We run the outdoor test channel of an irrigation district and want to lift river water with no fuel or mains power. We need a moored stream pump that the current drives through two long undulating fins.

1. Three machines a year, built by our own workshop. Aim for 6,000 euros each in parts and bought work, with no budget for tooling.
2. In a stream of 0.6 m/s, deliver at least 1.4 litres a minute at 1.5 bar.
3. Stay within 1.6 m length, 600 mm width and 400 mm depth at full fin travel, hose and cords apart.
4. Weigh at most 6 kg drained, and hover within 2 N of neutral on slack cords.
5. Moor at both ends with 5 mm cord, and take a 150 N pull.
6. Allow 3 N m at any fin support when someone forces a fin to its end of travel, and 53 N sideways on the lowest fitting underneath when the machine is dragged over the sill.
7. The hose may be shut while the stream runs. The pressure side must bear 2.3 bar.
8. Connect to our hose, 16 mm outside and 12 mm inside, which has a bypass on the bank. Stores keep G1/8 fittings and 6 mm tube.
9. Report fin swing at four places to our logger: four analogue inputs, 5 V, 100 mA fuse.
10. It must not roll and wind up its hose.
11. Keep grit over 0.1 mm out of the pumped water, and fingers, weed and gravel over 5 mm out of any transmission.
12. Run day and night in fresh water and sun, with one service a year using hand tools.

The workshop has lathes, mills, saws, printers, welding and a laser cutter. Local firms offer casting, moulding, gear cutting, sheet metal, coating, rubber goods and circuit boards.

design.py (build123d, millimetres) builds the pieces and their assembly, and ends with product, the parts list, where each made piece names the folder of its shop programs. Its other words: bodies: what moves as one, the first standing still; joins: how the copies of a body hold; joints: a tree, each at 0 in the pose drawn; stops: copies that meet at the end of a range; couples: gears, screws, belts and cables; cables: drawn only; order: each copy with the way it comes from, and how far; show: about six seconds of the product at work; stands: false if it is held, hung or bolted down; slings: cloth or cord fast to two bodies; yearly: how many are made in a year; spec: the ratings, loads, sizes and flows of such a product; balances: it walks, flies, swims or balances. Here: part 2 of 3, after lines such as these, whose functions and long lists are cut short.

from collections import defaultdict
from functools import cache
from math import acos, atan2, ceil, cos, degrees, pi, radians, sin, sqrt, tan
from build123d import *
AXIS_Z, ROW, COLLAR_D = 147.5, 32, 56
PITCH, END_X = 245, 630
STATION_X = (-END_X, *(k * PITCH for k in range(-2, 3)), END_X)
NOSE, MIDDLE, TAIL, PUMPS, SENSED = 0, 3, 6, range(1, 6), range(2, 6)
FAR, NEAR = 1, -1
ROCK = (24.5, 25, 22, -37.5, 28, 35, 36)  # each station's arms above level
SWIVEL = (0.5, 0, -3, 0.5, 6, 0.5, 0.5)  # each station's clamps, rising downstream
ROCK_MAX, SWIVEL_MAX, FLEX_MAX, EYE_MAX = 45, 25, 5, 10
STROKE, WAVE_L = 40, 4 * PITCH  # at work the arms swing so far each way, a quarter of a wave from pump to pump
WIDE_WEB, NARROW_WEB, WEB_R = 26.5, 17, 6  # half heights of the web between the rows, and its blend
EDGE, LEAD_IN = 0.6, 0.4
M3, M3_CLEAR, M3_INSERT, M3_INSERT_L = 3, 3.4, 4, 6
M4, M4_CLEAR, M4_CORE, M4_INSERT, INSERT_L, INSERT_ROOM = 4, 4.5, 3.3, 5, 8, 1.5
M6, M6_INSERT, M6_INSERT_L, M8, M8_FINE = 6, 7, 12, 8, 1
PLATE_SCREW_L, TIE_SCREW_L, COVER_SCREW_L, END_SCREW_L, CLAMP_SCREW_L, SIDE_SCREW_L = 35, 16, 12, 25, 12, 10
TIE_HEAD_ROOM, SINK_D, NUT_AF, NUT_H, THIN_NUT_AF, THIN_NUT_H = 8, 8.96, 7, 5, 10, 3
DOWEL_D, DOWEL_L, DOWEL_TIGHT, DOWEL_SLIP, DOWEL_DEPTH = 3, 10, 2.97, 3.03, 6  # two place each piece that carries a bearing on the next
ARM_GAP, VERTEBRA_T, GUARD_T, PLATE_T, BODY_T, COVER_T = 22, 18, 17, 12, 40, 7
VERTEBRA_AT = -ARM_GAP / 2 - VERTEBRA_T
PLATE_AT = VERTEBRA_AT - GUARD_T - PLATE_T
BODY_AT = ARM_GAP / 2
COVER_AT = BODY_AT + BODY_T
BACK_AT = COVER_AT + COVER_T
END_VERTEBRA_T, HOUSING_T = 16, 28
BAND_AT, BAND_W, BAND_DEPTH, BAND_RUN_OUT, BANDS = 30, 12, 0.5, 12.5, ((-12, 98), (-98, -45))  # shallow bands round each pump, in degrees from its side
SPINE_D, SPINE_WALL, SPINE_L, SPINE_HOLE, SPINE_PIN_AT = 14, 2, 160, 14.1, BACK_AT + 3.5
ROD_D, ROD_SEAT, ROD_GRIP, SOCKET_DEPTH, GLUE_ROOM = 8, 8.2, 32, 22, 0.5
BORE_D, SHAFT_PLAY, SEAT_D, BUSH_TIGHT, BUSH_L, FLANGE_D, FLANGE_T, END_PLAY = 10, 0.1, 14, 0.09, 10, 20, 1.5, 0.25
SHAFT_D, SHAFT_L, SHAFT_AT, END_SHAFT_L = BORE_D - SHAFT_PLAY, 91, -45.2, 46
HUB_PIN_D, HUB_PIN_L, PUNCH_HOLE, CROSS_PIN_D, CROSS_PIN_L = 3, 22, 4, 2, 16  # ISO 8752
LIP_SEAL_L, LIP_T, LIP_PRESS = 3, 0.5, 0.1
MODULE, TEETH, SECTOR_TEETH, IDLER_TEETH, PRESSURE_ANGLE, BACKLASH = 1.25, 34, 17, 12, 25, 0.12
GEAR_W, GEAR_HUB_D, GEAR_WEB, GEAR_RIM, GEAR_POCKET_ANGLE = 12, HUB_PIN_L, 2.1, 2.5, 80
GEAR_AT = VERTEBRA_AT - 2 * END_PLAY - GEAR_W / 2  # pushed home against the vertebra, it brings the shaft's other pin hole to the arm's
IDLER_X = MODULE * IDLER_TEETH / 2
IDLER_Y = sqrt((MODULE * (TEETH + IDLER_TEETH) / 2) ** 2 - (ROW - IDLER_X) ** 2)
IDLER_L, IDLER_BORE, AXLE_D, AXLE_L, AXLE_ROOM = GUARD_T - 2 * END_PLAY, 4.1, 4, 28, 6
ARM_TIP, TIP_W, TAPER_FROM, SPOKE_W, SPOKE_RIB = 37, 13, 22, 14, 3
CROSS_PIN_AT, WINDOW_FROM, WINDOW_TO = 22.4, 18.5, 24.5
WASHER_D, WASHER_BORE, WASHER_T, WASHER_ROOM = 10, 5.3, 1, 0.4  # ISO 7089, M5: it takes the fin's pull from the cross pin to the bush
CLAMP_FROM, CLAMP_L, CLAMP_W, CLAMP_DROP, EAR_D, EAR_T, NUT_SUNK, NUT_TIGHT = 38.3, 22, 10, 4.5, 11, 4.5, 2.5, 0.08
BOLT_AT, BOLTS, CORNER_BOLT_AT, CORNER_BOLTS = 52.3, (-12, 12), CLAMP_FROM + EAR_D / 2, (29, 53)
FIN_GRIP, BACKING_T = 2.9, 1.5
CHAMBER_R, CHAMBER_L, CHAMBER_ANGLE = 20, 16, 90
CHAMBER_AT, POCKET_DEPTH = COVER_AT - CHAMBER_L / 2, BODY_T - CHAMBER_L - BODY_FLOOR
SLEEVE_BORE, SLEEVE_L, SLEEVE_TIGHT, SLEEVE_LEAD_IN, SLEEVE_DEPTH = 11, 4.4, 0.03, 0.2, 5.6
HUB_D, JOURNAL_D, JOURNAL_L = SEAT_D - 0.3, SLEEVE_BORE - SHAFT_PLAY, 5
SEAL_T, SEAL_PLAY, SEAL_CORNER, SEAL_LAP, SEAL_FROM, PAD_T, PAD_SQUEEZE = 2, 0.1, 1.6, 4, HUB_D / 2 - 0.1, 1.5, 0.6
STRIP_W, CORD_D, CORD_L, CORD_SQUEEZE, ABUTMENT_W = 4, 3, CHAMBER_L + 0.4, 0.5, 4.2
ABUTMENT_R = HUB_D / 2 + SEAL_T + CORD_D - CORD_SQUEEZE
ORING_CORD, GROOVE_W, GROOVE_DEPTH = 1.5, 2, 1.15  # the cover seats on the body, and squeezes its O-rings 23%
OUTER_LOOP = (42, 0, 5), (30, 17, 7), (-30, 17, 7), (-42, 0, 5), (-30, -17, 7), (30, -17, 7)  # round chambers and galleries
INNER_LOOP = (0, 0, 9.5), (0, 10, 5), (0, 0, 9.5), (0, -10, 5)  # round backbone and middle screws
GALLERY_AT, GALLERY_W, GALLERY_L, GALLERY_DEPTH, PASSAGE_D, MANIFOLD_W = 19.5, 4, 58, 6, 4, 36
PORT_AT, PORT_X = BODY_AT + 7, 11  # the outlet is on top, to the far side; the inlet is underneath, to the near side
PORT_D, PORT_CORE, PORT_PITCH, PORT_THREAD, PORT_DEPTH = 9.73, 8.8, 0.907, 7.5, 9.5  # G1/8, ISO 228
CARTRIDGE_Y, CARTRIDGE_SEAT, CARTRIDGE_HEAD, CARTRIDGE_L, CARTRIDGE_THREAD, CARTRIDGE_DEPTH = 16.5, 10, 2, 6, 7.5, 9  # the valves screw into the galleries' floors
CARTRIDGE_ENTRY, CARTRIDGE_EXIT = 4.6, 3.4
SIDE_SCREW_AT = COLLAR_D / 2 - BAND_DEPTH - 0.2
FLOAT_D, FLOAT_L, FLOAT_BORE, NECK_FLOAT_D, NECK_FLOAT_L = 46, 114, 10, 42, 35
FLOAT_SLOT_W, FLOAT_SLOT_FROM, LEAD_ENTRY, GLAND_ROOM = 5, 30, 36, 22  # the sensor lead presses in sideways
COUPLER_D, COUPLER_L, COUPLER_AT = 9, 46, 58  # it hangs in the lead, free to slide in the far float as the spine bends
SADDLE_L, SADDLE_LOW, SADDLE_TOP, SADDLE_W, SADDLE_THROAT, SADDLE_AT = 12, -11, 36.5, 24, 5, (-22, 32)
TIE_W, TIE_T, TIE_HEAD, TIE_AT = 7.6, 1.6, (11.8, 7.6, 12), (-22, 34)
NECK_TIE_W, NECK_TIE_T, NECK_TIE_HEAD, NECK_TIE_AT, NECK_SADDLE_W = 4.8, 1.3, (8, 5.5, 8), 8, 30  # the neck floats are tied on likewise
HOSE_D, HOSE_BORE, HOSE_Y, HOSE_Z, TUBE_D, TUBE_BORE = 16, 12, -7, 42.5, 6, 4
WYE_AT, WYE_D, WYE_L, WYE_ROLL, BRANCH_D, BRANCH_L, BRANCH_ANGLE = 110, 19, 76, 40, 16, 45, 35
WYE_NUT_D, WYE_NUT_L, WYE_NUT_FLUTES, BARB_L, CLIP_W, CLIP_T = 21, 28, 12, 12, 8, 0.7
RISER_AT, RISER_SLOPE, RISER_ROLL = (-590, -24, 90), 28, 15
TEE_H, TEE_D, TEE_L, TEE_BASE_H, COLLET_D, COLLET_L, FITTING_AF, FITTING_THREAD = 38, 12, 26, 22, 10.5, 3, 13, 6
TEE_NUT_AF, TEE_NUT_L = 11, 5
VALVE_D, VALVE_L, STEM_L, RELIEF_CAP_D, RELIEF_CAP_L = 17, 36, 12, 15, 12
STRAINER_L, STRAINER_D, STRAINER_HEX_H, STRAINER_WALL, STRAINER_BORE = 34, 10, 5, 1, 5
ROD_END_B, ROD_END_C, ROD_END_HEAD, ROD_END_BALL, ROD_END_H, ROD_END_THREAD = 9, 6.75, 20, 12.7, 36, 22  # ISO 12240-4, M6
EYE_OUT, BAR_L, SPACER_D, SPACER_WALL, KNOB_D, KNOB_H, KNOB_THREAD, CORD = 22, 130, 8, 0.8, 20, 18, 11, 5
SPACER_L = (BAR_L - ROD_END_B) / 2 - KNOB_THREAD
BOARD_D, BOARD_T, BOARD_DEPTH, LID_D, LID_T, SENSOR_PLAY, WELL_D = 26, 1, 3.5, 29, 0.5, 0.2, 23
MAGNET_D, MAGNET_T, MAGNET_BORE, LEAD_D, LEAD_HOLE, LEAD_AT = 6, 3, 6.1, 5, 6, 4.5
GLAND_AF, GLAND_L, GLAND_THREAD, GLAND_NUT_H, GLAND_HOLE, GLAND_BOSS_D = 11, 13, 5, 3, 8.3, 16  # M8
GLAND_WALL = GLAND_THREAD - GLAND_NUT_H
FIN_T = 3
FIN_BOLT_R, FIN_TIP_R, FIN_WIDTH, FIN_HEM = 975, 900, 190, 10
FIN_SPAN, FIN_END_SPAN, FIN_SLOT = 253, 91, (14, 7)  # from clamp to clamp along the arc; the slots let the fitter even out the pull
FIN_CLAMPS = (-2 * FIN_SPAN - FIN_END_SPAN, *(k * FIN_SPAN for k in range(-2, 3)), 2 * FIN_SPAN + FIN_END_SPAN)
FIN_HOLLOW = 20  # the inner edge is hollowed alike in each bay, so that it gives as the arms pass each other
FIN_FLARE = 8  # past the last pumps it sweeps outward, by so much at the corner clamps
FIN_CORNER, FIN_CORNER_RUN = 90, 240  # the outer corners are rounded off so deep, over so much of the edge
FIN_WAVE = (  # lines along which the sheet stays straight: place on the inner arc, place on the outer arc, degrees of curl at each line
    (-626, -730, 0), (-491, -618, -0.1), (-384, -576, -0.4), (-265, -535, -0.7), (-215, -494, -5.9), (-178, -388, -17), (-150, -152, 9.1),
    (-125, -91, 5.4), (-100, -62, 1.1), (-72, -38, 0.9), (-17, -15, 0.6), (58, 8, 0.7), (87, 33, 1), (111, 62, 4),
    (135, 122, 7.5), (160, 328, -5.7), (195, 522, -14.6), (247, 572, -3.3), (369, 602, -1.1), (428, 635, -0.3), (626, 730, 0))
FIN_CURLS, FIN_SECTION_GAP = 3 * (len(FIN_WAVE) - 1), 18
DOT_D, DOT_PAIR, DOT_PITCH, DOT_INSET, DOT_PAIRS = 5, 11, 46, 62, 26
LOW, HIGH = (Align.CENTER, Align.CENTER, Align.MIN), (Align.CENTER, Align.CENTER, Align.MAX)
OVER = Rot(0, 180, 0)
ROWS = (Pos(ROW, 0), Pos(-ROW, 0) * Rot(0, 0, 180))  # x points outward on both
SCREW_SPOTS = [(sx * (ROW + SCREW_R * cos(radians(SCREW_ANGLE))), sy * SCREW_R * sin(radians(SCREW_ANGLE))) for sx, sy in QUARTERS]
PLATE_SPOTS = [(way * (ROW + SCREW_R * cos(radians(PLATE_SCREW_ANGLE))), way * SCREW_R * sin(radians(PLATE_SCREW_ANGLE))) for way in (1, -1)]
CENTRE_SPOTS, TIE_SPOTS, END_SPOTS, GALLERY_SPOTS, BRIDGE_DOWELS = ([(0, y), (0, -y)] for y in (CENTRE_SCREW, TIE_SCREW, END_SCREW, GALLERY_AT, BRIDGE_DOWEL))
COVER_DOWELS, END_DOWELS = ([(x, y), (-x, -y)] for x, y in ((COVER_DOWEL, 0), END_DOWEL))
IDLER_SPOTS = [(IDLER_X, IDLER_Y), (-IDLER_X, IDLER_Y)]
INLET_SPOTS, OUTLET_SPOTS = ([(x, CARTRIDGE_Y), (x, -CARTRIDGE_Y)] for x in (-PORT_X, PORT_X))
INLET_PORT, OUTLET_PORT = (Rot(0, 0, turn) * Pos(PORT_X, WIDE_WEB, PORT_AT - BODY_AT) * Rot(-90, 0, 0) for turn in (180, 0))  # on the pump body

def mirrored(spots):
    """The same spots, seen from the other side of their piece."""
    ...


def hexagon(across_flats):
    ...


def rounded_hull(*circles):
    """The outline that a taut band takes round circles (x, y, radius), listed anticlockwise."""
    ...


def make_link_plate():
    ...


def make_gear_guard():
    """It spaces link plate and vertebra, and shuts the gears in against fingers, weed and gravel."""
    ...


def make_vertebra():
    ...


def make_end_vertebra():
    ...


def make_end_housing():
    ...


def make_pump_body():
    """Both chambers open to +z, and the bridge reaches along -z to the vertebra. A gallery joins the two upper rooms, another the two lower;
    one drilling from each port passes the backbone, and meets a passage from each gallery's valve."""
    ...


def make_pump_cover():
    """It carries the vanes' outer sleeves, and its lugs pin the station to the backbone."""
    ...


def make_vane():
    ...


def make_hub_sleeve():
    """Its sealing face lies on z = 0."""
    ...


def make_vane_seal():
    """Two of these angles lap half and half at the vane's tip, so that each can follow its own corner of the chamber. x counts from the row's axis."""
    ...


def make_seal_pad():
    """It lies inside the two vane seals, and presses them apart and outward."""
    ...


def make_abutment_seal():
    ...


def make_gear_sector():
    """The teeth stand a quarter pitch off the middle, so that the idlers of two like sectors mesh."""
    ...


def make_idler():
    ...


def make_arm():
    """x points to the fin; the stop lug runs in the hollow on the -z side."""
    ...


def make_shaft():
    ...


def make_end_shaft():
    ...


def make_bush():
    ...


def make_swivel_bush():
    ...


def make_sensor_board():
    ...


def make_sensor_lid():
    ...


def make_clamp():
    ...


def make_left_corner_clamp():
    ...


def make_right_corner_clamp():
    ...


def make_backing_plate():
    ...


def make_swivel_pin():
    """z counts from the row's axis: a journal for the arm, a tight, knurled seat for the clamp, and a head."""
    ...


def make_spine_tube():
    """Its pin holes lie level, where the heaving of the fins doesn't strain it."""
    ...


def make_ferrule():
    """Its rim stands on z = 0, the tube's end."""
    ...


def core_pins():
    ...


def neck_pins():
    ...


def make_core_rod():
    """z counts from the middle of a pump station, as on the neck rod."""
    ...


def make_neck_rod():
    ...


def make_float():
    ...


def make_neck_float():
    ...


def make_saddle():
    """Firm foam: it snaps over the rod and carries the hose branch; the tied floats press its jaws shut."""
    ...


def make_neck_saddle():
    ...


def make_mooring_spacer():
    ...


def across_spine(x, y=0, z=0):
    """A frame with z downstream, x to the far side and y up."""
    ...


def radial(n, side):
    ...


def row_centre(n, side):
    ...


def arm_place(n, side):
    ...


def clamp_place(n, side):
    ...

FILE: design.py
def clamp_bolts(n, side):
    """Where a clamp's bolts stand along its y; a corner clamp reaches inboard."""
    return BOLTS if n in PUMPS else tuple((side if n == TAIL else -side) * y for y in CORNER_BOLTS)


def idler_turn(n, side):
    """The angle at which an idler meshes with its sector."""
    toward = degrees(atan2(IDLER_Y, side * (IDLER_X - ROW)))
    return toward + 180 + (180 - (side * ROCK[n] - 90 / TEETH - toward) * TEETH) / IDLER_TEETH


# ---------------------------------------------------------------- fins
def smooth(values, t):
    """A smooth curve through evenly spaced values, read at t from 0 to 1."""
    v = [2 * values[0] - values[1], *values, 2 * values[-1] - values[-2]]
    k = min(max(int(t * (len(values) - 1)), 0), len(values) - 2)
    (a, b, c, d), t = v[k:k + 4], t * (len(values) - 1) - k
    return b + t * (c - a + t * (2 * a - 5 * b + 4 * c - d + t * (3 * (b - c) + d - a))) / 2


def on_arc(top, radius, along, out=0):
    """A point of the flat fin, out from an arc that crosses the y axis at top."""
    return Vector((radius + out) * sin(along / radius), (radius + out) * cos(along / radius) + top - radius)


def bolt_line(along, out=0):
    return on_arc(0, FIN_BOLT_R, along, out + FIN_FLARE * (max(abs(along) - 2 * FIN_SPAN, 0) / FIN_END_SPAN) ** 2)


def fin_root(along):
    return bolt_line(along, FIN_HOLLOW * sin(pi * min(abs(along) / FIN_SPAN, 2)) ** 2 - FIN_HEM)


def fin_tip(along):
    corner = max(0, 1 - (FIN_WAVE[-1][1] - abs(along)) / FIN_CORNER_RUN)
    return on_arc(FIN_WIDTH - FIN_HEM, FIN_TIP_R, along, -FIN_CORNER * corner ** 3)


@cache
def fin_line(i):
    """Inner end, outer end and curl of line i on the flat fin."""
    inner, outer, curl = (smooth(column, i / FIN_CURLS) for column in zip(*FIN_WAVE))
    return fin_root(inner), fin_tip(outer), curl


@cache
def line_frame(i):
    """The frame of line i on the flat fin: x across the line, y along it."""
    inner, outer, _ = fin_line(i)
    return Plane(inner, x_dir=(outer - inner).cross(Vector(0, 0, 1)), z_dir=(0, 0, 1))


def curl_width(i):
    """The strip that curl i takes: all the room to the next lines but one thickness."""
    return min(abs(line_frame(i).to_local_coords(p).X) for k in (i - 1, i + 1) for p in fin_line(k)[:2]) - FIN_T - 0.5


def strip_of(point):
    """Between which two lines a point of the flat lies, counted outward from the middle line."""
    middle = FIN_CURLS // 2
    way = 1 if line_frame(middle).to_local_coords(point).X > 0 else -1
    return middle + way * (sum(way * line_frame(middle + way * k).to_local_coords(point).X > 0 for k in range(middle)) - 0.5)


@cache
def fin_places():
    """Where the flat comes to lie at each line (whole numbers) and between two lines (halves)."""
    places = {FIN_CURLS / 2: Pos()}
    for way, end in ((1, FIN_CURLS), (-1, 0)):
        for i in range(FIN_CURLS // 2, end, way):
            line, half = line_frame(i).location, way * curl_width(i) / 2
            quarter = Rot(0, -way * fin_line(i)[2] / 4, 0)
            if i not in places:
                places[i] = places[i - way / 2] * line * Pos(-half, 0) * quarter * Pos(half, 0) * quarter * line.inverse()
            places[i + way / 2] = places[i] * line * quarter * Pos(half, 0) * quarter * Pos(-half, 0) * line.inverse()
        places[end] = places[end - way / 2]
    held = Pos(0, -ROW, -AXIS_Z) * clamp_place(MIDDLE, FAR) * Rot(0, 0, -90) * Pos(0, BOLT_AT, -CLAMP_DROP - FIN_GRIP / 2)
    return {i: held * places[strip_of(Vector())].inverse() * places[i] for i in sorted(places)}


def on_fin(point):
    """Where a point of the flat lies on the waved fin, z square to the sheet."""
    return fin_places()[strip_of(point)] * Pos(point)


def fin_dots():
    """The row of hole pairs, on the flat."""
    return [on_arc(DOT_INSET, FIN_BOLT_R + DOT_INSET, (k - (DOT_PAIRS - 1) / 2) * DOT_PITCH, side * DOT_PAIR / 2) for k in range(DOT_PAIRS) for side in (-1, 1)]


def fin_slots():
    """Place and turn of the slots for the clamps' bolts, on the flat."""
    pairs = [[bolt_line(along + y) for y in BOLTS] for along in FIN_CLAMPS]
    return [(point, Rot(0, 0, degrees(atan2(b.Y - a.Y, b.X - a.X)))) for a, b in pairs for point in (a, b)]


def fin_sections():
    """Each line of the wave with its place, and enough between two lines to keep the strip flat."""
    for i in range(FIN_CURLS):
        count = max(2, *(ceil((a - b).length / FIN_SECTION_GAP) for a, b in zip(fin_line(i)[:2], fin_line(i + 1))))
        yield from ((i + k / count, fin_places()[i + 0.5 if k else i]) for k in range(count))
    yield FIN_CURLS, fin_places()[FIN_CURLS]


@cache
def make_far_fin():
    half = Vector(0, 0, FIN_T / 2)
    with BuildPart() as slot:
        with BuildSketch():
            SlotOverall(*FIN_SLOT)
        extrude(amount=1.5 * FIN_T, both=True)
    with BuildPart() as fin:
        loft([place * Face(Wire.make_polygon([a - half, b - half, b + half, a + half])) for i, place in fin_sections() for a, b, _ in [fin_line(i)]])
        with Locations(*(on_fin(point) for point in fin_dots())):
            Cylinder(DOT_D / 2, 3 * FIN_T, mode=Mode.SUBTRACT)
        with Locations(*(on_fin(point) * turn for point, turn in fin_slots())):
            add(slot.part, mode=Mode.SUBTRACT)
    return fin.part


def make_near_fin():
    with BuildPart() as fin:
        add(make_far_fin())
        mirror(about=Plane.XZ, mode=Mode.REPLACE)
    return fin.part


# ---------------------------------------------------------------- bought parts
def turned(*profile):
    with BuildPart() as part:
        with BuildSketch(Plane.XZ):
            Polygon(*profile, align=None)
        revolve(axis=Axis.Z)
    return part.part


def tube(outer, inner, length):
    return turned((inner / 2, 0), (outer / 2, 0), (outer / 2, length), (inner / 2, length))


def with_socket(screw, top, across_flats, depth):
    with BuildPart() as part:
        add(screw)
        with BuildSketch(Plane.XY.offset(top)):
            RegularPolygon(across_flats / 2, 6, major_radius=False)
        extrude(amount=-depth, mode=Mode.SUBTRACT)
    return part.part


def make_button_screw(d, length):
    top, rim = (0.39 * d, 0.55 * d), (0.95 * d, 0.085 * d)
    with BuildPart() as screw:
        with BuildSketch(Plane.XZ):
            with BuildLine():
                Polyline(top, (0, top[1]), (0, -length), (d / 2, -length), (d / 2, 0), (rim[0], 0), rim)
                RadiusArc(rim, top, -1.05 * d)
            make_face()
        revolve(axis=Axis.Z)
    return with_socket(screw.part, top[1], (d + 1) / 2, 0.35 * d)


def make_cap_screw(length):
    return with_socket(turned((0, -length), (M4 / 2, -length), (M4 / 2, 0), (3.5, 0), (3.5, 3.6), (3.15, 4), (0, 4)), 4, 3, 2)


def make_side_screw():
    return with_socket(turned((0, -SIDE_SCREW_L), (M4 / 2, -SIDE_SCREW_L), (M4 / 2, (M4 - SINK_D) / 2), (SINK_D / 2, 0), (0, 0)), 0, 2.5, 1.5)


def make_nut(thread, across_flats, height, collar=0):
    with BuildPart() as nut:
        with BuildSketch():
            RegularPolygon(across_flats / 2, 6, major_radius=False)
        extrude(amount=height - collar)
        Cylinder(across_flats / 2 - 0.2, height, align=LOW)
        Hole(thread / 2)
    return nut.part


def make_insert(thread, outer, length):
    return turned((thread / 2, -length), (outer / 2, -length), (outer / 2, 0), (thread / 2, 0))


def make_spring_pin(d, length):
    with BuildPart() as pin:
        Cylinder(d / 2, length)
        chamfer(pin.edges().filter_by(GeomType.CIRCLE), 0.1 * d)
        Hole(0.3 * d)
        Box(0.12 * d, d, length, align=(Align.CENTER, Align.MAX, Align.CENTER), mode=Mode.SUBTRACT)
    return pin.part


def make_dowel(d, length):
    with BuildPart() as pin:
        Cylinder(d / 2, length, align=LOW)
        chamfer(pin.edges().filter_by(GeomType.CIRCLE), 0.1 * d)
    return pin.part


def make_o_ring(loop):
    """As it lies in its groove."""
    path = rounded_hull(*loop).wire()
    with BuildPart() as ring:
        with BuildSketch(Plane(path @ 0, x_dir=(0, 0, 1), z_dir=path % 0)):
            Circle(ORING_CORD / 2)
        sweep(path=path)
    return ring.part


def make_sleeve_o_ring():
    with BuildPart() as ring:
        Torus((SLEEVE_BORE + ORING_CORD) / 2, ORING_CORD / 2)
    return ring.part


def make_lip_seal():
    """A U section, open to +z, whose spring spreads it against shaft and bore."""
    inner, outer = SHAFT_D / 2 - LIP_PRESS, SEAT_D / 2 + LIP_PRESS / 2
    return turned((inner + LIP_T, 0), (outer, 0), (outer, LIP_SEAL_L), (outer - LIP_T, LIP_SEAL_L), (outer - LIP_T, 2 * LIP_T), (inner + 2 * LIP_T, 2 * LIP_T),
                  (inner + LIP_T, LIP_SEAL_L), (inner, LIP_SEAL_L), (inner, LIP_SEAL_L - 2 * LIP_T))


def make_gland():
    with BuildPart() as gland:
        extrude(hexagon(GLAND_AF), 3)
        extrude(Plane.XY.offset(5) * hexagon(GLAND_AF), 5)
        add(turned((0, -GLAND_THREAD), (M8 / 2, -GLAND_THREAD), (M8 / 2, 0), (GLAND_AF / 2 - 0.5, 0), (GLAND_AF / 2 - 0.5, GLAND_L - 2), (LEAD_D / 2 + 1, GLAND_L), (0, GLAND_L)))
        Hole(LEAD_D / 2)
    return gland.part


def make_round(d, length, align=Align.CENTER):
    with BuildPart() as bar:
        Cylinder(d / 2, length, align=(Align.CENTER, Align.CENTER, align))
    return bar.part


def make_rod_end():
    with BuildPart() as body:
        Cylinder(ROD_END_HEAD / 2, ROD_END_C, rotation=(90, 0, 0))
        fillet(body.edges().filter_by(GeomType.CIRCLE), 1)
        add(turned((0, -ROD_END_H), (M6 / 2, -ROD_END_H), (M6 / 2, ROD_END_THREAD - ROD_END_H), (3.3, -11), (3.3, -8), (0, -8)))
        Sphere(ROD_END_BALL / 2 + 0.03, mode=Mode.SUBTRACT)
    return body.part


def make_rod_end_ball():
    with BuildPart() as ball:
        Sphere(ROD_END_BALL / 2)
        Box(ROD_END_BALL, ROD_END_B, ROD_END_BALL, mode=Mode.INTERSECT)
        Cylinder(M6 / 2, ROD_END_B, rotation=(90, 0, 0), mode=Mode.SUBTRACT)
    return ball.part


def make_ball_knob():
    with BuildPart() as knob:
        with Locations((0, 0, KNOB_H - KNOB_D / 2)):
            Sphere(KNOB_D / 2)
        split(bisect_by=Plane.XY)
        Cylinder(M6 / 2, KNOB_THREAD + 1, align=LOW, mode=Mode.SUBTRACT)
    return knob.part


def make_cable_tie(width, thickness, head, float_d, *more):
    """As it lies round two floats, and round more circles (x, y, radius) above them."""
    def band(grown):
        return rounded_hull(*((x, y, r + grown) for x, y, r in ((-ROW, 0, float_d / 2), (ROW, 0, float_d / 2), *more)))

    with BuildPart() as tie:
        extrude(band(thickness), width / 2, both=True)
        with Locations((0, -float_d / 2)):
            Box(*head, align=(Align.CENTER, Align.MAX, Align.CENTER))
        extrude(band(0), width, both=True, mode=Mode.SUBTRACT)
    return tie.part


def make_tee():
    """Its run lies along x, with a nut for the relief valve at -x."""
    with BuildPart() as tee:
        Cylinder(PORT_D / 2, FITTING_THREAD, align=HIGH)
        extrude(hexagon(FITTING_AF), TEE_BASE_H)
        Cylinder(TEE_D / 2 - 1.5, TEE_H, align=LOW)
        with Locations((0, 0, TEE_BASE_H + 2)):
            Cylinder(TEE_D / 2 - 0.5, TEE_H - TEE_BASE_H - 2, align=LOW)
        extrude(Pos(-TEE_L / 2, 0, TEE_H) * Rot(0, -90, 0) * hexagon(TEE_NUT_AF), TEE_NUT_L)
        with Locations(Pos(0, 0, TEE_H) * Rot(0, 90, 0)):
            Cylinder(TEE_D / 2, TEE_L)
            Cylinder(TUBE_D / 2, 2 * TEE_L, mode=Mode.SUBTRACT)
        with Locations((0, 0, TEE_H)):
            Cylinder(PASSAGE_D / 2, TEE_H + FITTING_THREAD, align=HIGH, mode=Mode.SUBTRACT)
    return tee.part


def make_check_valve():
    """Water enters at the socket and leaves by the stem, which points to -z."""
    r = VALVE_D / 2
    with BuildPart() as valve:
        add(turned((TUBE_BORE / 2, -STEM_L), (TUBE_D / 2, -STEM_L), (TUBE_D / 2, 0), (r - 1.5, 0), (r, 1.5), (r, VALVE_L / 3 - 0.5), (r - 0.5, VALVE_L / 3),
                   (r, VALVE_L / 3 + 0.5), (r, VALVE_L - 9), (r - 2.5, VALVE_L), (TUBE_D / 2, VALVE_L), (TUBE_D / 2, VALVE_L - STEM_L), (TUBE_BORE / 2, VALVE_L - STEM_L)))
    return valve.part


def make_relief_valve():
    """Over its setting it lets water from its stem, which points to -z, out through its cap. It is drawn shut."""
    r, cap, bore, shoulder = VALVE_D / 2, RELIEF_CAP_D / 2, TUBE_BORE / 2, VALVE_L - RELIEF_CAP_L
    return turned((bore, -STEM_L), (TUBE_D / 2, -STEM_L), (TUBE_D / 2, 0), (r - 1, 0), (r, 1), (r, shoulder - 1), (cap, shoulder), (cap, VALVE_L - 1), (cap - 1, VALVE_L),
                  (bore, VALVE_L), (bore, shoulder), (0, shoulder), (0, STEM_L), (bore, STEM_L))


def make_cartridge_valve(head_bore, foot_bore):
    """Its head seals on z = 0."""
    rim = CARTRIDGE_SEAT / 2 - 0.1
    shell = turned((foot_bore / 2, -CARTRIDGE_L), (M8 / 2, -CARTRIDGE_L), (M8 / 2, 0), (rim, 0), (rim, CARTRIDGE_HEAD), (head_bore / 2, CARTRIDGE_HEAD))
    return with_socket(shell, CARTRIDGE_HEAD, 5, CARTRIDGE_HEAD)


def make_inlet_strainer():
    """The stream sweeps its 800 mm2 of sintered mesh clean. The pores aren't drawn"""
    r, inner, bore = STRAINER_D / 2, STRAINER_D / 2 - STRAINER_WALL, STRAINER_BORE / 2
    with BuildPart() as strainer:
        add(turned((0, STRAINER_L), (r - 1, STRAINER_L), (r, STRAINER_L - 1), (r, 0), (PORT_D / 2, 0), (PORT_D / 2, -FITTING_THREAD),
                   (bore, -FITTING_THREAD), (bore, STRAINER_HEX_H), (inner, STRAINER_HEX_H + 1), (inner, STRAINER_L - 2), (0, STRAINER_L - 2)))
        with BuildSketch():
            add(hexagon(FITTING_AF))
            Circle(bore, mode=Mode.SUBTRACT)
        extrude(amount=STRAINER_HEX_H)
    return strainer.part


def make_wye():
    """The hose runs along x; the branch leans downstream, toward +z."""
    run, branch = Rot(0, 90, 0), Rot(0, 90 - BRANCH_ANGLE, 0)
    with BuildPart() as wye:
        with Locations(run):
            Cylinder(WYE_D / 2, WYE_L)
            Cylinder(HOSE_D / 2, WYE_L + 2 * BARB_L)
        with Locations(branch):
            Cylinder(BRANCH_D / 2, BRANCH_L, align=LOW)
            Cylinder(TUBE_D / 2, BRANCH_L, align=LOW, mode=Mode.SUBTRACT)
        with Locations(run):
            Cylinder(HOSE_BORE / 2, WYE_L + 2 * BARB_L, mode=Mode.SUBTRACT)
    return wye.part


def make_wye_nut():
    with BuildPart() as nut:
        add(turned((HOSE_D / 2, 0), (WYE_NUT_D / 2 - EDGE, 0), (WYE_NUT_D / 2, EDGE), (WYE_NUT_D / 2, WYE_NUT_L - 8), (WYE_NUT_D / 2 - 1.5, WYE_NUT_L), (HOSE_D / 2, WYE_NUT_L)))
        with PolarLocations(WYE_NUT_D / 2 + 0.5, WYE_NUT_FLUTES):
            Cylinder(1.1, WYE_NUT_L / 3, align=LOW, mode=Mode.SUBTRACT)
    return nut.part


def make_hose_clip():
    with BuildPart() as clip:
        Cylinder(WYE_NUT_D / 2 + CLIP_T, CLIP_W, align=LOW)
        with Locations(Pos(-WYE_NUT_D / 2 - 3, 0, CLIP_W / 2) * Rot(90, 0, 0)):  # the worm and its housing
            Cylinder(3.3, 12)
            with Locations((0, 0, 6)):
                Cylinder(2.8, 4, align=LOW)
        Hole(WYE_NUT_D / 2)
    return clip.part


def make_hose_plug():
    return turned((0, BARB_L - WYE_NUT_L), (HOSE_D / 2, BARB_L - WYE_NUT_L), (HOSE_D / 2, 0), (WYE_NUT_D / 2 - 1, 0), (WYE_NUT_D / 2 - 1, 3), (0, 3))


# ---------------------------------------------------------------- the copies, and how they go together
PLACES, BODIES = defaultdict(list), defaultdict(list, {"station 3": []})
JOINS, JOINTS, STOPS, COUPLES, FIN_BOLTING = [], [], [], [], []
SIDES = {FAR: "far", NEAR: "near"}
UP, DOWN, AFT, FORE = Vector(0, 0, 1), Vector(0, 0, -1), Vector(1, 0, 0), Vector(-1, 0, 0)


def put(piece, body, *places):
    """Lists copies of a piece in a body, and gives their names."""
    names = [f"{piece}-{len(PLACES[piece]) + k + 1}" for k in range(len(places))]
    PLACES[piece] += places
    BODIES[body] += names
    return names


def join(how, first, second):
    """Joins copies pair by pair, or several to one."""
    JOINS.extend([a, second[k % len(second)], how] for k, a in enumerate(first))
    return first


def step(names, way=None, travel=30):
    return {"put": names} if way is None else {"put": names, "from": list(way), "travel": travel}


def group(name, steps, way, travel):
    """Built aside, then brought in as one."""
    return [{"group": name, "steps": steps}, step(["@" + name], way, travel)]


def z_of(place):
    return Plane(place).z_dir


def spine_body(n):
    return f"station {min(max(n, PUMPS[0]), PUMPS[-1])}"


def hinge(name, on, moves, at, axis, low, high, **more):
    JOINTS.append({"name": name, "type": "hinge", "on": on, "moves": moves, "at": list(at), "axis": list(axis), "range": [low, high], **more})
    return [{"joint": name, "at": end} for end in (low, high)]


def fit_arm(n, side, shaft, lugs):
    """An arm with its clamp, pinned to a shaft. The fin's bolts follow at the very end."""
    arm_body, clamp_body = (f"{SIDES[side]} {part} {n}" for part in ("arm", "clamp"))
    at, jaw, out, bolts = arm_place(n, side), clamp_place(n, side), radial(n, side), clamp_bolts(n, side)
    arm = put("Arm", arm_body, at)
    bush = join("press", put("Swivel bush", arm_body, at * Pos(ARM_TIP, 0) * Rot(0, 90, 0)), arm)
    clamp_copy = put("Clamp" if n in PUMPS else "Left corner clamp" if bolts[0] > 0 else "Right corner clamp", clamp_body, jaw)
    pin = join("press", put("Swivel pin", clamp_body, jaw * Rot(0, 90, 0)), clamp_copy)
    washer = put("Thrust washer", clamp_body, jaw * Pos(WINDOW_TO - WASHER_T, 0) * Rot(0, 90, 0))
    cross_pin = join("press", put("Cross pin", clamp_body, jaw * Pos(CROSS_PIN_AT, 0) * Rot(90, 0, 0)), pin)
    hub_pin = join("press", join("press", put("Hub pin", arm_body, at * Rot(90, 0, 0)), arm), shaft)
    rock = hinge(f"{SIDES[side]} rock {n}", spine_body(n), arm_body, row_centre(n, side), side * AFT, -ROCK_MAX - ROCK[n], ROCK_MAX - ROCK[n], holds_by="load")
    swivel = hinge(f"{SIDES[side]} swivel {n}", arm_body, clamp_body, row_centre(n, side) + out * ARM_TIP, -side * out, -SWIVEL_MAX - SWIVEL[n], SWIVEL_MAX - SWIVEL[n], holds_by="load")
    STOPS.extend([{**end, "between": arm + lugs} for end in rock] + [{**end, "between": cross_pin + arm} for end in swivel])
    ear, under = jaw * Pos(BOLT_AT if n in PUMPS else CORNER_BOLT_AT, 0, -CLAMP_DROP), -FIN_GRIP - BACKING_T
    screws = put("Clamp screw", clamp_body, *(ear * Pos(0, y, under) * OVER for y in bolts))
    backing = put("Backing plate", clamp_body, ear * Pos(0, sum(bolts) / 2, under))
    nuts = join("press", put("Clamp nut", clamp_body, *(ear * Pos(0, y, EAR_T - NUT_SUNK) * Rot(0, 0, 90) for y in bolts)), clamp_copy)
    FIN_BOLTING.extend([step(backing, -z_of(jaw), 10), step(screws, -z_of(jaw), 18)])
    pinned = group(clamp_body, [step(clamp_copy), step(nuts, z_of(jaw), 10), step(pin, out, 60)], out, 30)
    built = [step(arm), step(bush, out, 20), step(washer, z_of(at), 20), *pinned, step(cross_pin, Plane(jaw).y_dir, 20)]
    return [*group(arm_body, built, z_of(at), 70), step(hub_pin, Plane(at).y_dir * z_of(at).X * side, 45)]


def fit_bushes(body, face, block):
    return step(join("press", put("Bush", body, *(face * row for row in ROWS)), block), z_of(face), 40)


def fit_inserts(piece, body, face, spots, block):
    # All inserts are knurled and melted in, not pressed cold
    return step(join("press", put(piece, body, *(face * Pos(spot) for spot in spots)), block), z_of(face), 15)


def fit_dowels(body, face, spots, block):
    return step(join("press", put("Dowel", body, *(face * Pos(*spot, -DOWEL_L / 2) for spot in spots)), block), z_of(face), 15)


def fit_screws(piece, body, face, spots, length):
    return step(put(piece, body, *(face * Pos(spot) for spot in spots)), z_of(face), length + 5)

def gear_case(n, block, gears):
    """The idlers, the guard round them, and the link plate with its sensor."""
    body, at = spine_body(n), lambda offset, y=0: across_spine(STATION_X[n] + offset, y)
    axles = put("Idler axle", body, *(at(VERTEBRA_AT + DOWEL_DEPTH - AXLE_L) * Pos(spot) for spot in IDLER_SPOTS))
    steps, idlers = [step(axles, FORE, 30)], {}
    for (side, name), spot in zip(SIDES.items(), IDLER_SPOTS):
        place = at(VERTEBRA_AT - END_PLAY - IDLER_L) * Pos(spot) * Rot(0, 0, idler_turn(n, side))
        idlers[side] = put("Idler", f"{name} idler {n}", place)
        JOINTS.append({"name": f"{name} idler {n}", "type": "hinge", "on": body, "moves": f"{name} idler {n}", "at": list(place.position), "axis": list(side * AFT)})
        steps.append(step(idlers[side], FORE, 30))
    COUPLES.extend([{"follows": f"far idler {n}", "drive": f"far rock {n}", "ratio": -TEETH / IDLER_TEETH, "between": idlers[FAR] + gears[FAR]},
                    {"follows": f"near idler {n}", "drive": f"far idler {n}", "ratio": 1, "between": idlers[NEAR] + idlers[FAR]},
                    {"follows": f"near rock {n}", "drive": f"near idler {n}", "ratio": -IDLER_TEETH / TEETH, "between": gears[NEAR] + idlers[NEAR]}])
    plate = put("Link plate", body, at(PLATE_AT))
    potting = [step(plate)]
    if n in SENSED:  # the leads are threaded in before their plugs are crimped on; the well is potted in polyurethane, which bonds to their jackets
        board = put("Sensor board", body, at(PLATE_AT + PLATE_T - BOARD_DEPTH, ROW) * Rot(0, 0, 180))
        potting += [step(put("Lead gland", body, at(PLATE_AT, ROW) * OVER), FORE, 15), step(put("Gland nut", body, at(PLATE_AT + GLAND_WALL, ROW)), AFT, 15),
                    step(join("glue", board, plate), AFT, 30)]
    potting.append(step(join("glue", put("Sensor lid", body, at(PLATE_AT + PLATE_T - LID_T, ROW)), plate), AFT, 30))
    return [*steps, step(put("Gear guard", body, at(PLATE_AT + PLATE_T)), FORE, 30), *group(f"link plate {n}", potting, FORE, 30),
            fit_screws("Plate screw", body, at(PLATE_AT) * OVER, mirrored(PLATE_SPOTS), PLATE_SCREW_L)]


def fit_sleeves(body, face, block):
    """The vanes' sleeves with their O-rings, in bores that run along the face's z."""
    rings = put("Sleeve O-ring", body, *(face * row * Pos(0, 0, (SLEEVE_L + SLEEVE_DEPTH) / 2) for row in ROWS))
    sleeves = join("press", put("Hub sleeve", body, *(face * row for row in ROWS)), block)
    return [step(rings, -z_of(face), 30), step(sleeves, -z_of(face), 30)]


def pump_works(n, pump):
    """Valves, seals, vanes and cover."""
    body, at = spine_body(n), lambda offset: across_spine(STATION_X[n] + offset)
    middle = [at(CHAMBER_AT) * row for row in ROWS]
    steps = [fit_screws(piece, body, at(COVER_AT - GALLERY_DEPTH), spots, CARTRIDGE_L + GALLERY_DEPTH) for piece, spots in (("Inlet valve", INLET_SPOTS), ("Outlet valve", OUTLET_SPOTS))]
    steps += [*fit_sleeves(body, at(COVER_AT - CHAMBER_L) * OVER, pump),
              step(put("Seal cord", body, *(place * Pos(ABUTMENT_R - CORD_D / 2, 0) for place in middle)), AFT, 25),
              step(put("Abutment seal", body, *(place * Pos(HUB_D / 2, 0) * Rot(0, 90, 0) for place in middle)), AFT, 25)]
    for side, name in SIDES.items():
        arm_body, place = f"{name} arm {n}", arm_place(n, side) * Pos(0, 0, CHAMBER_AT)
        in_slot = [step(put(piece, arm_body, place * Rot(turn, 0, 180) * Pos(0, 0, -thickness / 2)), -radial(n, side), 20)
                   for piece, thickness, turn in (("Seal pad", PAD_T, 90), ("Vane seal", SEAL_T, 90), ("Vane seal", SEAL_T, -90))]
        steps += group(f"{name} vane {n}", [step(put("Vane", arm_body, place)), *in_slot], AFT, 35)
    cover = put("Pump cover", body, at(COVER_AT))
    steps += [step(put(piece, body, at(COVER_AT - GROOVE_DEPTH + ORING_CORD / 2)), AFT, 15) for piece in ("Outer O-ring", "Inner O-ring")]
    steps += [*group(f"cover {n}", [step(cover), *fit_sleeves(body, at(COVER_AT), cover)], AFT, 15), fit_screws("Cover screw", body, at(BACK_AT), SCREW_SPOTS + CENTRE_SPOTS, COVER_SCREW_L)]
    return steps + [fit_screws("Side screw", body, at(BODY_AT + BAND_AT) * row * Pos(SIDE_SCREW_AT, 0) * Rot(0, 90, 0), [(0, 0)], SIDE_SCREW_L) for row in ROWS], cover


def pump_fittings(n):
    body, pump = spine_body(n), across_spine(STATION_X[n] + BODY_AT)
    port = Pos((pump * OUTLET_PORT).position)
    tee = put("Tee", body, port)
    collet = put("Tee collet", body, port * Pos(TEE_L / 2, 0, TEE_H) * Rot(0, 90, 0))
    # Valve stems are held by the toothed rings of their sockets
    relief = join("press", put("Relief valve", body, port * Pos(-TEE_L / 2 - TEE_NUT_L, 0, TEE_H) * Rot(0, -90, 0)), tee)
    return [step(tee + collet, UP, 15), step(relief, FORE, 20), step(put("Inlet strainer", body, pump * INLET_PORT), DOWN, 15)]


def pump_station(n):
    """Gives the steps that build it, its spine tube and its cover."""
    body, at = spine_body(n), lambda offset: across_spine(STATION_X[n] + offset)
    block = put("Vertebra", body, at(VERTEBRA_AT))
    steps = [step(block), fit_inserts("Small insert", body, at(VERTEBRA_AT) * OVER, mirrored(PLATE_SPOTS), block), fit_bushes(body, at(-BODY_AT), block)]
    gears = {}
    for side, name in SIDES.items():
        arm_body, rocker = f"{name} arm {n}", arm_place(n, side)
        shaft = put("Shaft", arm_body, rocker * Pos(0, 0, SHAFT_AT))
        gears[side] = put("Gear sector", arm_body, rocker * Pos(0, 0, GEAR_AT + GEAR_W / 2) * Rot(180, 0, 0))
        gear_pin = join("press", join("press", put("Hub pin", arm_body, rocker * Pos(0, 0, GEAR_AT) * Rot(0, 90, 0)), gears[side]), shaft)
        geared = [step(shaft), step(gears[side], FORE, 25), step(gear_pin, radial(n, side), 30)]
        if side == FAR and n in SENSED:
            geared.append(step(join("glue", put("Magnet", arm_body, rocker * Pos(0, 0, SHAFT_AT)), shaft), FORE, 10))
        steps += [*group(f"{name} shaft {n}", geared, FORE, SHAFT_L), *fit_arm(n, side, shaft, block)]

    pump, posts = put("Pump body", body, at(BODY_AT)), at(-BODY_AT) * OVER
    lip_seals = put("Lip seal", body, *(at(BODY_AT + BUSH_L) * row for row in ROWS))
    dressed = [step(pump), fit_inserts("Insert", body, posts, TIE_SPOTS, pump), fit_inserts("Small insert", body, at(COVER_AT), SCREW_SPOTS + CENTRE_SPOTS, pump),
               fit_dowels(body, posts, BRIDGE_DOWELS, pump), fit_dowels(body, at(COVER_AT), COVER_DOWELS, pump),
               step(join("press", lip_seals, pump), FORE, 45), fit_bushes(body, at(BODY_AT) * OVER, pump)]
    works, cover = pump_works(n, pump)
    spine = put("Spine tube", body, at(0))
    steps += [*group(f"pump body {n}", dressed, AFT, 65), fit_screws("Tie screw", body, posts * Pos(0, 0, TIE_SCREW_L - INSERT_L), TIE_SPOTS, 2 * TIE_SCREW_L),
              *gear_case(n, block, gears), *works, step(spine, AFT, SPINE_L), *pump_fittings(n)]
    return steps, spine, cover


def fit_ferrule(n, rod, way):
    """It is bonded to the rod that leaves station n this way."""
    place = across_spine(STATION_X[n]) * (Pos() if way == AFT else OVER) * Pos(0, 0, SPINE_L / 2)
    return step(join("glue", put("Ferrule", spine_body(n), place), rod), -way, ROD_GRIP + 5)


def fit_rod_pin(n, place, way, *through):
    pin = put("Hub pin", spine_body(n), place)
    for piece in through:
        join("press", pin, piece)
    return step(pin, way, 70)


def end_frame(n):
    """z points inward from an end station."""
    return across_spine(STATION_X[n]) * (OVER if n == TAIL else Pos())


def end_station(n, name):
    """Gives the steps that build it, and its housing."""
    body, bar, frame = spine_body(n), f"{name} bar", end_frame(n)
    at, inward = (lambda offset: frame * Pos(0, 0, offset)), z_of(frame)
    outside = at(-BODY_AT - END_VERTEBRA_T) * OVER
    block = put("End vertebra", body, at(-BODY_AT - END_VERTEBRA_T))
    steps = [step(block), step(join("press", put("Eye insert", body, outside), block), -inward, 20), fit_bushes(body, at(-BODY_AT), block)]
    for side in SIDES:
        shaft = put("End shaft", f"{SIDES[side]} arm {n}", arm_place(n, side))
        steps += [step(shaft, inward, 25), *fit_arm(n, side, shaft, block)]
    housing = put("End housing", body, at(BODY_AT + HOUSING_T) * OVER)
    post = at(-BODY_AT) * OVER
    dressed = [step(housing), fit_inserts("Insert", body, post, END_SPOTS, housing), fit_dowels(body, post, END_DOWELS, housing), fit_bushes(body, at(BODY_AT) * OVER, housing)]
    steps += [*group(f"{name} housing", dressed, inward, 45), fit_screws("End screw", body, outside, END_SPOTS, END_SCREW_L)]

    eye = outside * Pos(0, 0, EYE_OUT) * Rot(0, 0, 90)
    rod_end = put("Rod end", body, eye) + put("Rod end ball", bar, eye)
    steps += group(f"{name} eye", [step(rod_end), step(put("Eye nut", body, outside), inward, 20)], -inward, 20)
    steps.append(step(put("Studding", bar, eye * Rot(90, 0, 0) * Pos(0, 0, BAR_L / 2)), (0, 1, 0), BAR_L))
    for end in (eye * Rot(turn, 0, 0) * Pos(0, 0, ROD_END_B / 2) for turn in (90, -90)):
        steps += [step(put("Mooring spacer", bar, end), z_of(end), BAR_L / 2), step(put("Ball knob", bar, end * Pos(0, 0, SPACER_L)), z_of(end), 15)]
    JOINTS.append({"name": f"{name} eye", "type": "ball", "on": body, "moves": bar, "at": list(eye.position), "axis": [0, 1, 0], "range": [-EYE_MAX, EYE_MAX], "slack": True})
    return steps, housing


def dress_neck(n, rod):
    """As in a bay, the near float clips on the rod by its saddle, and the far one is tied to it. Cutting the tie clears the neck."""
    body, face = spine_body(n), end_frame(n) * Pos(0, 0, BODY_AT + HOUSING_T)
    near, far = (put("Neck float", body, Pos(0, side * ROW) * face) for side in (NEAR, FAR))
    saddle = join("snap", put("Neck saddle", body, face * Pos(0, 0, NECK_TIE_AT - SADDLE_L / 2)), rod)
    band = put("Neck tie", body, face * Pos(0, 0, NECK_TIE_AT))
    for held in (far, near):
        join("tie", band, held)
    return [*group(f"neck float {n}", [step(near), step(join("glue", saddle, near), (0, FAR, 0), 30)], UP, 50), step(far, (0, FAR, 0), 50), {"put": band, "in_place": "tied"}]


def wye_place(n):
    """The branch that takes the water of pump n."""
    if n == PUMPS[0]:
        return Pos(RISER_AT) * Pos(0, 0, AXIS_Z) * Rot(0, RISER_SLOPE, 0) * Rot(RISER_ROLL, 0, 0)
    return Pos(STATION_X[n - 1] + WYE_AT, HOSE_Y, AXIS_Z + HOSE_Z) * Rot(WYE_ROLL, 0, 0)


def wye_body(n):
    return "riser" if n == PUMPS[0] else f"bay {n - 1}"


def wye_mouth(n, way, out=WYE_NUT_L):
    return wye_place(n) * Rot(0, way * 90, 0) * Pos(0, 0, WYE_L / 2 + out)


def valve_place(n):
    return wye_place(n) * Rot(0, 90 - BRANCH_ANGLE, 0) * Pos(0, 0, BRANCH_L)


def hose_branch(n):
    body, aft = wye_body(n), wye_mouth(n, 1, 0)
    wye = put("Wye", body, wye_place(n))
    nuts = put("Wye nut", body, aft, wye_mouth(n, -1, 0))
    steps = [step(wye + nuts), step(join("press", put("Check valve", body, valve_place(n)), wye), z_of(valve_place(n)), 20),
             step(join("clamp", put("Hose clip", body, aft * Pos(0, 0, WYE_NUT_L - 8 - CLIP_W) * Rot(0, 0, -60)), nuts[:1]), z_of(aft), 25)]
    if n == PUMPS[-1]:
        steps.append(step(join("press", put("Hose plug", body, wye_mouth(n, 1)), nuts[:1]), z_of(aft), 25))  # nut and clip squeeze it as they do a hose
    return group(f"branch {n}", steps, UP, 40), wye


def float_start(n):
    return (STATION_X[n] + BACK_AT + STATION_X[n + 1] + PLATE_AT - FLOAT_L) / 2


def bay(n):
    """The stretch from pump n to the next. Gives its rod, and the steps that dress it."""
    body, start, end = f"bay {n}", STATION_X[n] + SPINE_L / 2, STATION_X[n + 1] - SPINE_L / 2
    inner, outer, mouth = (spine_body(n), spine_body(n + 1), end) if start > 0 else (spine_body(n + 1), spine_body(n), start)
    rod = put("Core rod", inner, across_spine(STATION_X[n]))
    # The rod bends all along its free length
    hinge(f"pitch {n}", inner, body, (STATION_X[n] + WYE_AT, 0, AXIS_Z), (0, 1, 0), -FLEX_MAX, FLEX_MAX, flexes=rod[0])
    hinge(f"yaw {n}", body, outer, (mouth, 0, AXIS_Z), UP, -FLEX_MAX, FLEX_MAX, flexes=rod[0])
    ties = [across_spine(STATION_X[n] + WYE_AT + offset) for offset in TIE_AT]
    saddles = join("snap", put("Saddle", body, *(across_spine(STATION_X[n] + WYE_AT + offset - SADDLE_L / 2) for offset in SADDLE_AT)), rod)
    far = put("Float", body, across_spine(float_start(n), ROW) * Rot(0, 0, 180 if n == PUMPS[0] else 0))
    near = put("Float", body, across_spine(float_start(n), -ROW) * Rot(0, 0, 90))
    coupler = put("Lead coupler", body, across_spine(float_start(n) + COUPLER_AT, ROW))
    branch, wye = hose_branch(n + 1)
    bands = put("Cable tie", body, *ties)
    for held in (wye, far, near):  # cutting the two ties clears the bay
        join("tie", bands, held)
    return rod, [*group(f"near float {n}", [step(near), step(join("glue", saddles, near), (0, FAR, 0), 30)], UP, 40),
                 *group(f"far float {n}", [step(far), step(coupler, AFT, 60)], (0, FAR, 0), 70), *branch, {"put": bands, "in_place": "tied"}]


def lay_out():
    """The order of assembly: the stations, the spine from its middle outward, the bays, then the fins."""
    stations = {n: pump_station(n) for n in PUMPS}
    tubes, covers = ({n: stations[n][k] for n in PUMPS} for k in (1, 2))
    bays = {n: bay(n) for n in PUMPS[:-1]}
    order, pins, necks, near = [{"group": "station 3", "steps": stations[3][0]}, step(["@station 3"])], [], [], (0, NEAR, 0)
    for n, k, way in ((2, 2, FORE), (1, 1, FORE), (4, 3, AFT), (5, 4, AFT)):
        rod, (fore, aft) = bays[k][0], (across_spine(STATION_X[k]) * pin for pin in core_pins())
        ferruled = [step(rod), fit_ferrule(k, rod, AFT), fit_ferrule(k + 1, rod, FORE)]
        order += [*group(f"rod {k}", ferruled, way, ROD_GRIP + 5), *group(f"station {n}", stations[n][0], way, ROD_GRIP + 5)]
        pins += [fit_rod_pin(k, fore, near, covers[k], tubes[k]), fit_rod_pin(k + 1, aft, near, tubes[k + 1])]
    for n, name, k, way in ((NOSE, "nose", PUMPS[0], FORE), (TAIL, "tail", PUMPS[-1], AFT)):
        steps, housing = end_station(n, name)
        place = across_spine(STATION_X[k]) * (OVER if n == NOSE else Pos())
        rod, (inner, outer) = put("Neck rod", spine_body(n), place), (place * pin for pin in neck_pins())
        join("glue", housing, rod)
        order += [*group(f"{name} rod", [step(rod), fit_ferrule(k, rod, way)], way, ROD_GRIP + 5), *group(name, steps, way, 25)]
        necks += dress_neck(n, rod)
        pins += [fit_rod_pin(k, inner, near, tubes[k], *([covers[k]] if n == TAIL else [])), fit_rod_pin(k, outer, UP, housing)]
    order += pins + necks
    for _, steps in bays.values():
        order += steps
    order += hose_branch(PUMPS[0])[0]
    JOINTS.append({"name": "riser sway", "type": "ball", "on": spine_body(NOSE), "moves": "riser", "at": list(wye_mouth(PUMPS[0], 1).position),
                   "axis": [1, 0, 0], "range": [-EYE_MAX, EYE_MAX], "slack": True})
    for side, name in SIDES.items():
        order.append(step(put(f"{name.title()} fin", spine_body(3), Pos(0, side * ROW, AXIS_Z)), (0, side, 0), 60))
    return order + FIN_BOLTING


ORDER = lay_out()


# ---------------------------------------------------------------- hose, tubes, leads and cords
def via(body, x, y, z, *way):
    """A point of a cable, z from the spine's axis, and its heading."""
    return [body, [x, y, AXIS_Z + z], list(Vector(way).normalized())]


def at_mouth(body, place, way=1):
    return [body, list(place.position), list(way * z_of(place))]


def cable(d, finish, *through):
    return {"d": d, "finish": finish, "through": list(through)}


def hoses():
    green, first = "#27c79a plastic", PUMPS[0]
    yield cable(HOSE_D, green, at_mouth("riser", wye_mouth(first, -1)), via("riser", -706, -24, 162, -4, 0, 3), via("riser", -753, -24, 196, -4, 0, 3),
                via("riser", -790, -24, 260, -1, 0, 5), via("riser", -775, -24, 345, 2, 0, 5))
    for n in PUMPS:
        x, body, top = STATION_X[n], spine_body(n), 70 if n == PUMPS[-1] else 92
        if n != PUMPS[-1]:  # past the tee to the next branch
            yield cable(HOSE_D, green, at_mouth(wye_body(n), wye_mouth(n, 1)), via(body, x + PORT_AT, HOSE_Y, HOSE_Z, 1, 0, 0), at_mouth(wye_body(n + 1), wye_mouth(n + 1, -1), -1))
        bight = via(body, x + 30, -48, top, 1, 0, 0) if n == first else via(body, x + 5, -60, top, 1, 0, 0)  # the riser's valve stands nearer its pump
        yield cable(TUBE_D, "clear", at_mouth(wye_body(n), valve_place(n) * Pos(0, 0, VALVE_L)), bight, via(body, x + 60, -22, (top + WIDE_WEB + TEE_H) / 2, 0, 1, 0),
                    via(body, x + PORT_AT + TEE_L / 2 + COLLET_L, PORT_X, WIDE_WEB + TEE_H, -1, 0, 0))


def leads():
    board = lambda n: via(spine_body(n), STATION_X[n] + PLATE_AT + PLATE_T - BOARD_DEPTH, ROW, 0, 1, 0, 0)
    coupler = lambda n: via(f"bay {n}", float_start(n) + COUPLER_AT, ROW, 0, 1, 0, 0)
    yield cable(LEAD_D, "black rubber", via("bay 1", -156, ROW, 371, 1, 0, -3), via("bay 1", -143, ROW, 305, 0, 0, -1), via("bay 1", -160, ROW, 214, -1, 0, -2),
                via("bay 1", -272, ROW, 122, -2, 0, -1), via("bay 1", -372, ROW, 70, -2, 0, -1), via("bay 1", float_start(1) + LEAD_ENTRY, ROW, 30, 0, 0, -1), coupler(1), board(2))
    for n in SENSED[:-1]:
        x, body = STATION_X[n], spine_body(n)
        yield cable(LEAD_D, "black rubber", via(body, x + PLATE_AT + LEAD_AT, ROW, -WELL_D / 2 + 1, 0, 0, -1), via(body, x + PLATE_AT + LEAD_AT, ROW, -COLLAR_D / 2, 0, 0, -1),
                    via(body, x - 33, ROW, -45, 1, 0, 0), via(body, x + 20, ROW, -36, 1, 0, 0), via(f"bay {n}", x + 72, ROW, -45, 1, 0, 0),
                    via(f"bay {n}", float_start(n) + LEAD_ENTRY, ROW, -FLOAT_D / 2, 1, 0, 6), coupler(n), board(n + 1))


def cords():
    yellow, eye, knot = "#d8e021 rubber", END_X + BODY_AT + END_VERTEBRA_T + EYE_OUT, SPACER_L - CORD
    for side in SIDES:
        for bar, way in (("nose bar", -1), ("tail bar", 1)):  # two legs, nearly level, pull the eye's shank straight
            yield cable(CORD, yellow, via(bar, way * (eye + SPACER_D / 2), side * knot, 0, way * 10, -2 * side, 1), via(bar, way * 854, 0, 17, way * 10, -2 * side, 1))
    # The thin cord is made fast to the first bay's tie, and carries the drag of the sensor lead
    yield cable(2.5, yellow, via("bay 1", STATION_X[1] + WYE_AT + TIE_AT[0], 20, 38, 1, 0, 1), via("bay 1", -338, 20, 82, 3, 0, 1), via("bay 1", -177, 20, 160, 1, 0, 1),
                via("bay 1", -137, 20, 305, 0, 0, 1))


def beat(phase):
    """A moment of the wave, which has run on downstream by so many degrees from a trough at the middle station."""
    move = {}
    for n, x in enumerate(STATION_X):
        angle = 2 * pi * x / WAVE_L - radians(phase)
        for side, name in SIDES.items():
            move[f"{name} swivel {n}"] = round(STROKE * BOLT_AT * 2 * pi / WAVE_L * sin(angle) - SWIVEL[n], 1)
            if side == FAR or n not in PUMPS:
                move[f"{name} rock {n}"] = round(-STROKE * cos(angle) - ROCK[n], 1)
    sway = round(0.6 * sin(radians(phase)), 2)
    for n in PUMPS[:-1]:
        move |= {f"pitch {n}": sway, f"yaw {n}": sway / 2}
    return {"move": move | {"nose eye.tilt": 8 * sway, "tail eye.tilt": -8 * sway}, "seconds": 0.375, "steady": True}


if __name__ == "__main__":
    far_fin, near_fin, link_plate, vertebra_block, gear_sector, arm = make_far_fin(), make_near_fin(), make_link_plate(), make_vertebra(), make_gear_sector(), make_arm()
    gear_guard, idler, pump_body, vane, pump_cover = make_gear_guard(), make_idler(), make_pump_body(), make_vane(), make_pump_cover()
    shaft, end_shaft, bush, swivel_bush, end_vertebra, end_housing = make_shaft(), make_end_shaft(), make_bush(), make_swivel_bush(), make_end_vertebra(), make_end_housing()
    fin_clamp, left_corner_clamp, right_corner_clamp = make_clamp(), make_left_corner_clamp(), make_right_corner_clamp()
    backing_plate, swivel_pin, sensor_board, sensor_lid = make_backing_plate(), make_swivel_pin(), make_sensor_board(), make_sensor_lid()
    spine_tube, bay_float, neck_float, saddle, mooring_spacer = make_spine_tube(), make_float(), make_neck_float(), make_saddle(), make_mooring_spacer()
    core_rod, neck_rod, dowel, idler_axle = make_core_rod(), make_neck_rod(), make_dowel(DOWEL_D, DOWEL_L), make_dowel(AXLE_D, AXLE_L)
    vane_seal, seal_pad, abutment_seal, seal_cord = make_vane_seal(), make_seal_pad(), make_abutment_seal(), make_round(CORD_D, CORD_L)
    outer_o_ring, inner_o_ring, lip_seal = make_o_ring(OUTER_LOOP), make_o_ring(INNER_LOOP), make_lip_seal()
    hub_sleeve, sleeve_o_ring, ferrule, neck_saddle = make_hub_sleeve(), make_sleeve_o_ring(), make_ferrule(), make_neck_saddle()
    lead_gland, gland_nut = make_gland(), make_nut(M8, GLAND_AF, GLAND_NUT_H)
    lead_coupler, thrust_washer = tube(COUPLER_D, LEAD_D, COUPLER_L), tube(WASHER_D, WASHER_BORE, WASHER_T)
    magnet, studding = make_round(MAGNET_D, MAGNET_T, Align.MIN), make_round(M6, BAR_L, Align.MAX)
    plate_screw, cover_screw = make_button_screw(M3, PLATE_SCREW_L), make_button_screw(M3, COVER_SCREW_L)
    end_screw, clamp_screw = make_button_screw(M4, END_SCREW_L), make_button_screw(M4, CLAMP_SCREW_L)
    tie_screw, side_screw, small_insert = make_cap_screw(TIE_SCREW_L), make_side_screw(), make_insert(M3, M3_INSERT, M3_INSERT_L)
    clamp_nut, eye_nut = make_nut(M4, NUT_AF, NUT_H, 1.8), make_nut(M6, THIN_NUT_AF, THIN_NUT_H)
    insert, eye_insert = make_insert(M4, M4_INSERT, INSERT_L), make_insert(M6, M6_INSERT, M6_INSERT_L)
    hub_pin, cross_pin = make_spring_pin(HUB_PIN_D, HUB_PIN_L), make_spring_pin(CROSS_PIN_D, CROSS_PIN_L)
    rod_end, rod_end_ball, ball_knob = make_rod_end(), make_rod_end_ball(), make_ball_knob()
    cable_tie, neck_tie = make_cable_tie(TIE_W, TIE_T, TIE_HEAD, FLOAT_D, (HOSE_Y, HOSE_Z, WYE_D / 2)), make_cable_tie(NECK_TIE_W, NECK_TIE_T, NECK_TIE_HEAD, NECK_FLOAT_D)
    tee, tee_collet, check_valve = make_tee(), tube(COLLET_D, TUBE_D, COLLET_L), make_check_valve()
    inlet_valve, outlet_valve = make_cartridge_valve(CARTRIDGE_EXIT, CARTRIDGE_ENTRY), make_cartridge_valve(CARTRIDGE_ENTRY, CARTRIDGE_EXIT)
    relief_valve, inlet_strainer = make_relief_valve(), make_inlet_strainer()
    wye, wye_nut, hose_clip, hose_plug = make_wye(), make_wye_nut(), make_hose_clip(), make_hose_plug()
    assembly = Compound(children=[
        *[place * far_fin for place in PLACES["Far fin"]],  # Far fin
        *[place * near_fin for place in PLACES["Near fin"]],  # Near fin
        *[place * link_plate for place in PLACES["Link plate"]],  # Link plate
        *[place * vertebra_block for place in PLACES["Vertebra"]],  # Vertebra
        *[place * gear_sector for place in PLACES["Gear sector"]],  # Gear sector
        *[place * gear_guard for place in PLACES["Gear guard"]],  # Gear guard
        *[place * arm for place in PLACES["Arm"]],  # Arm
        *[place * idler for place in PLACES["Idler"]],  # Idler
        *[place * pump_body for place in PLACES["Pump body"]],  # Pump body
        *[place * vane for place in PLACES["Vane"]],  # Vane
        *[place * hub_sleeve for place in PLACES["Hub sleeve"]],  # Hub sleeve
        *[place * vane_seal for place in PLACES["Vane seal"]],  # Vane seal
        *[place * seal_pad for place in PLACES["Seal pad"]],  # Seal pad
        *[place * abutment_seal for place in PLACES["Abutment seal"]],  # Abutment seal
        *[place * pump_cover for place in PLACES["Pump cover"]],  # Pump cover
        *[place * shaft for place in PLACES["Shaft"]],  # Shaft
        *[place * end_shaft for place in PLACES["End shaft"]],  # End shaft
        *[place * bush for place in PLACES["Bush"]],  # Bush
        *[place * swivel_bush for place in PLACES["Swivel bush"]],  # Swivel bush
        *[place * end_vertebra for place in PLACES["End vertebra"]],  # End vertebra
        *[place * end_housing for place in PLACES["End housing"]],  # End housing
        *[place * fin_clamp for place in PLACES["Clamp"]],  # Clamp
        *[place * left_corner_clamp for place in PLACES["Left corner clamp"]],  # Left corner clamp
        *[place * right_corner_clamp for place in PLACES["Right corner clamp"]],  # Right corner clamp
        *[place * backing_plate for place in PLACES["Backing plate"]],  # Backing plate
        *[place * swivel_pin for place in PLACES["Swivel pin"]],  # Swivel pin
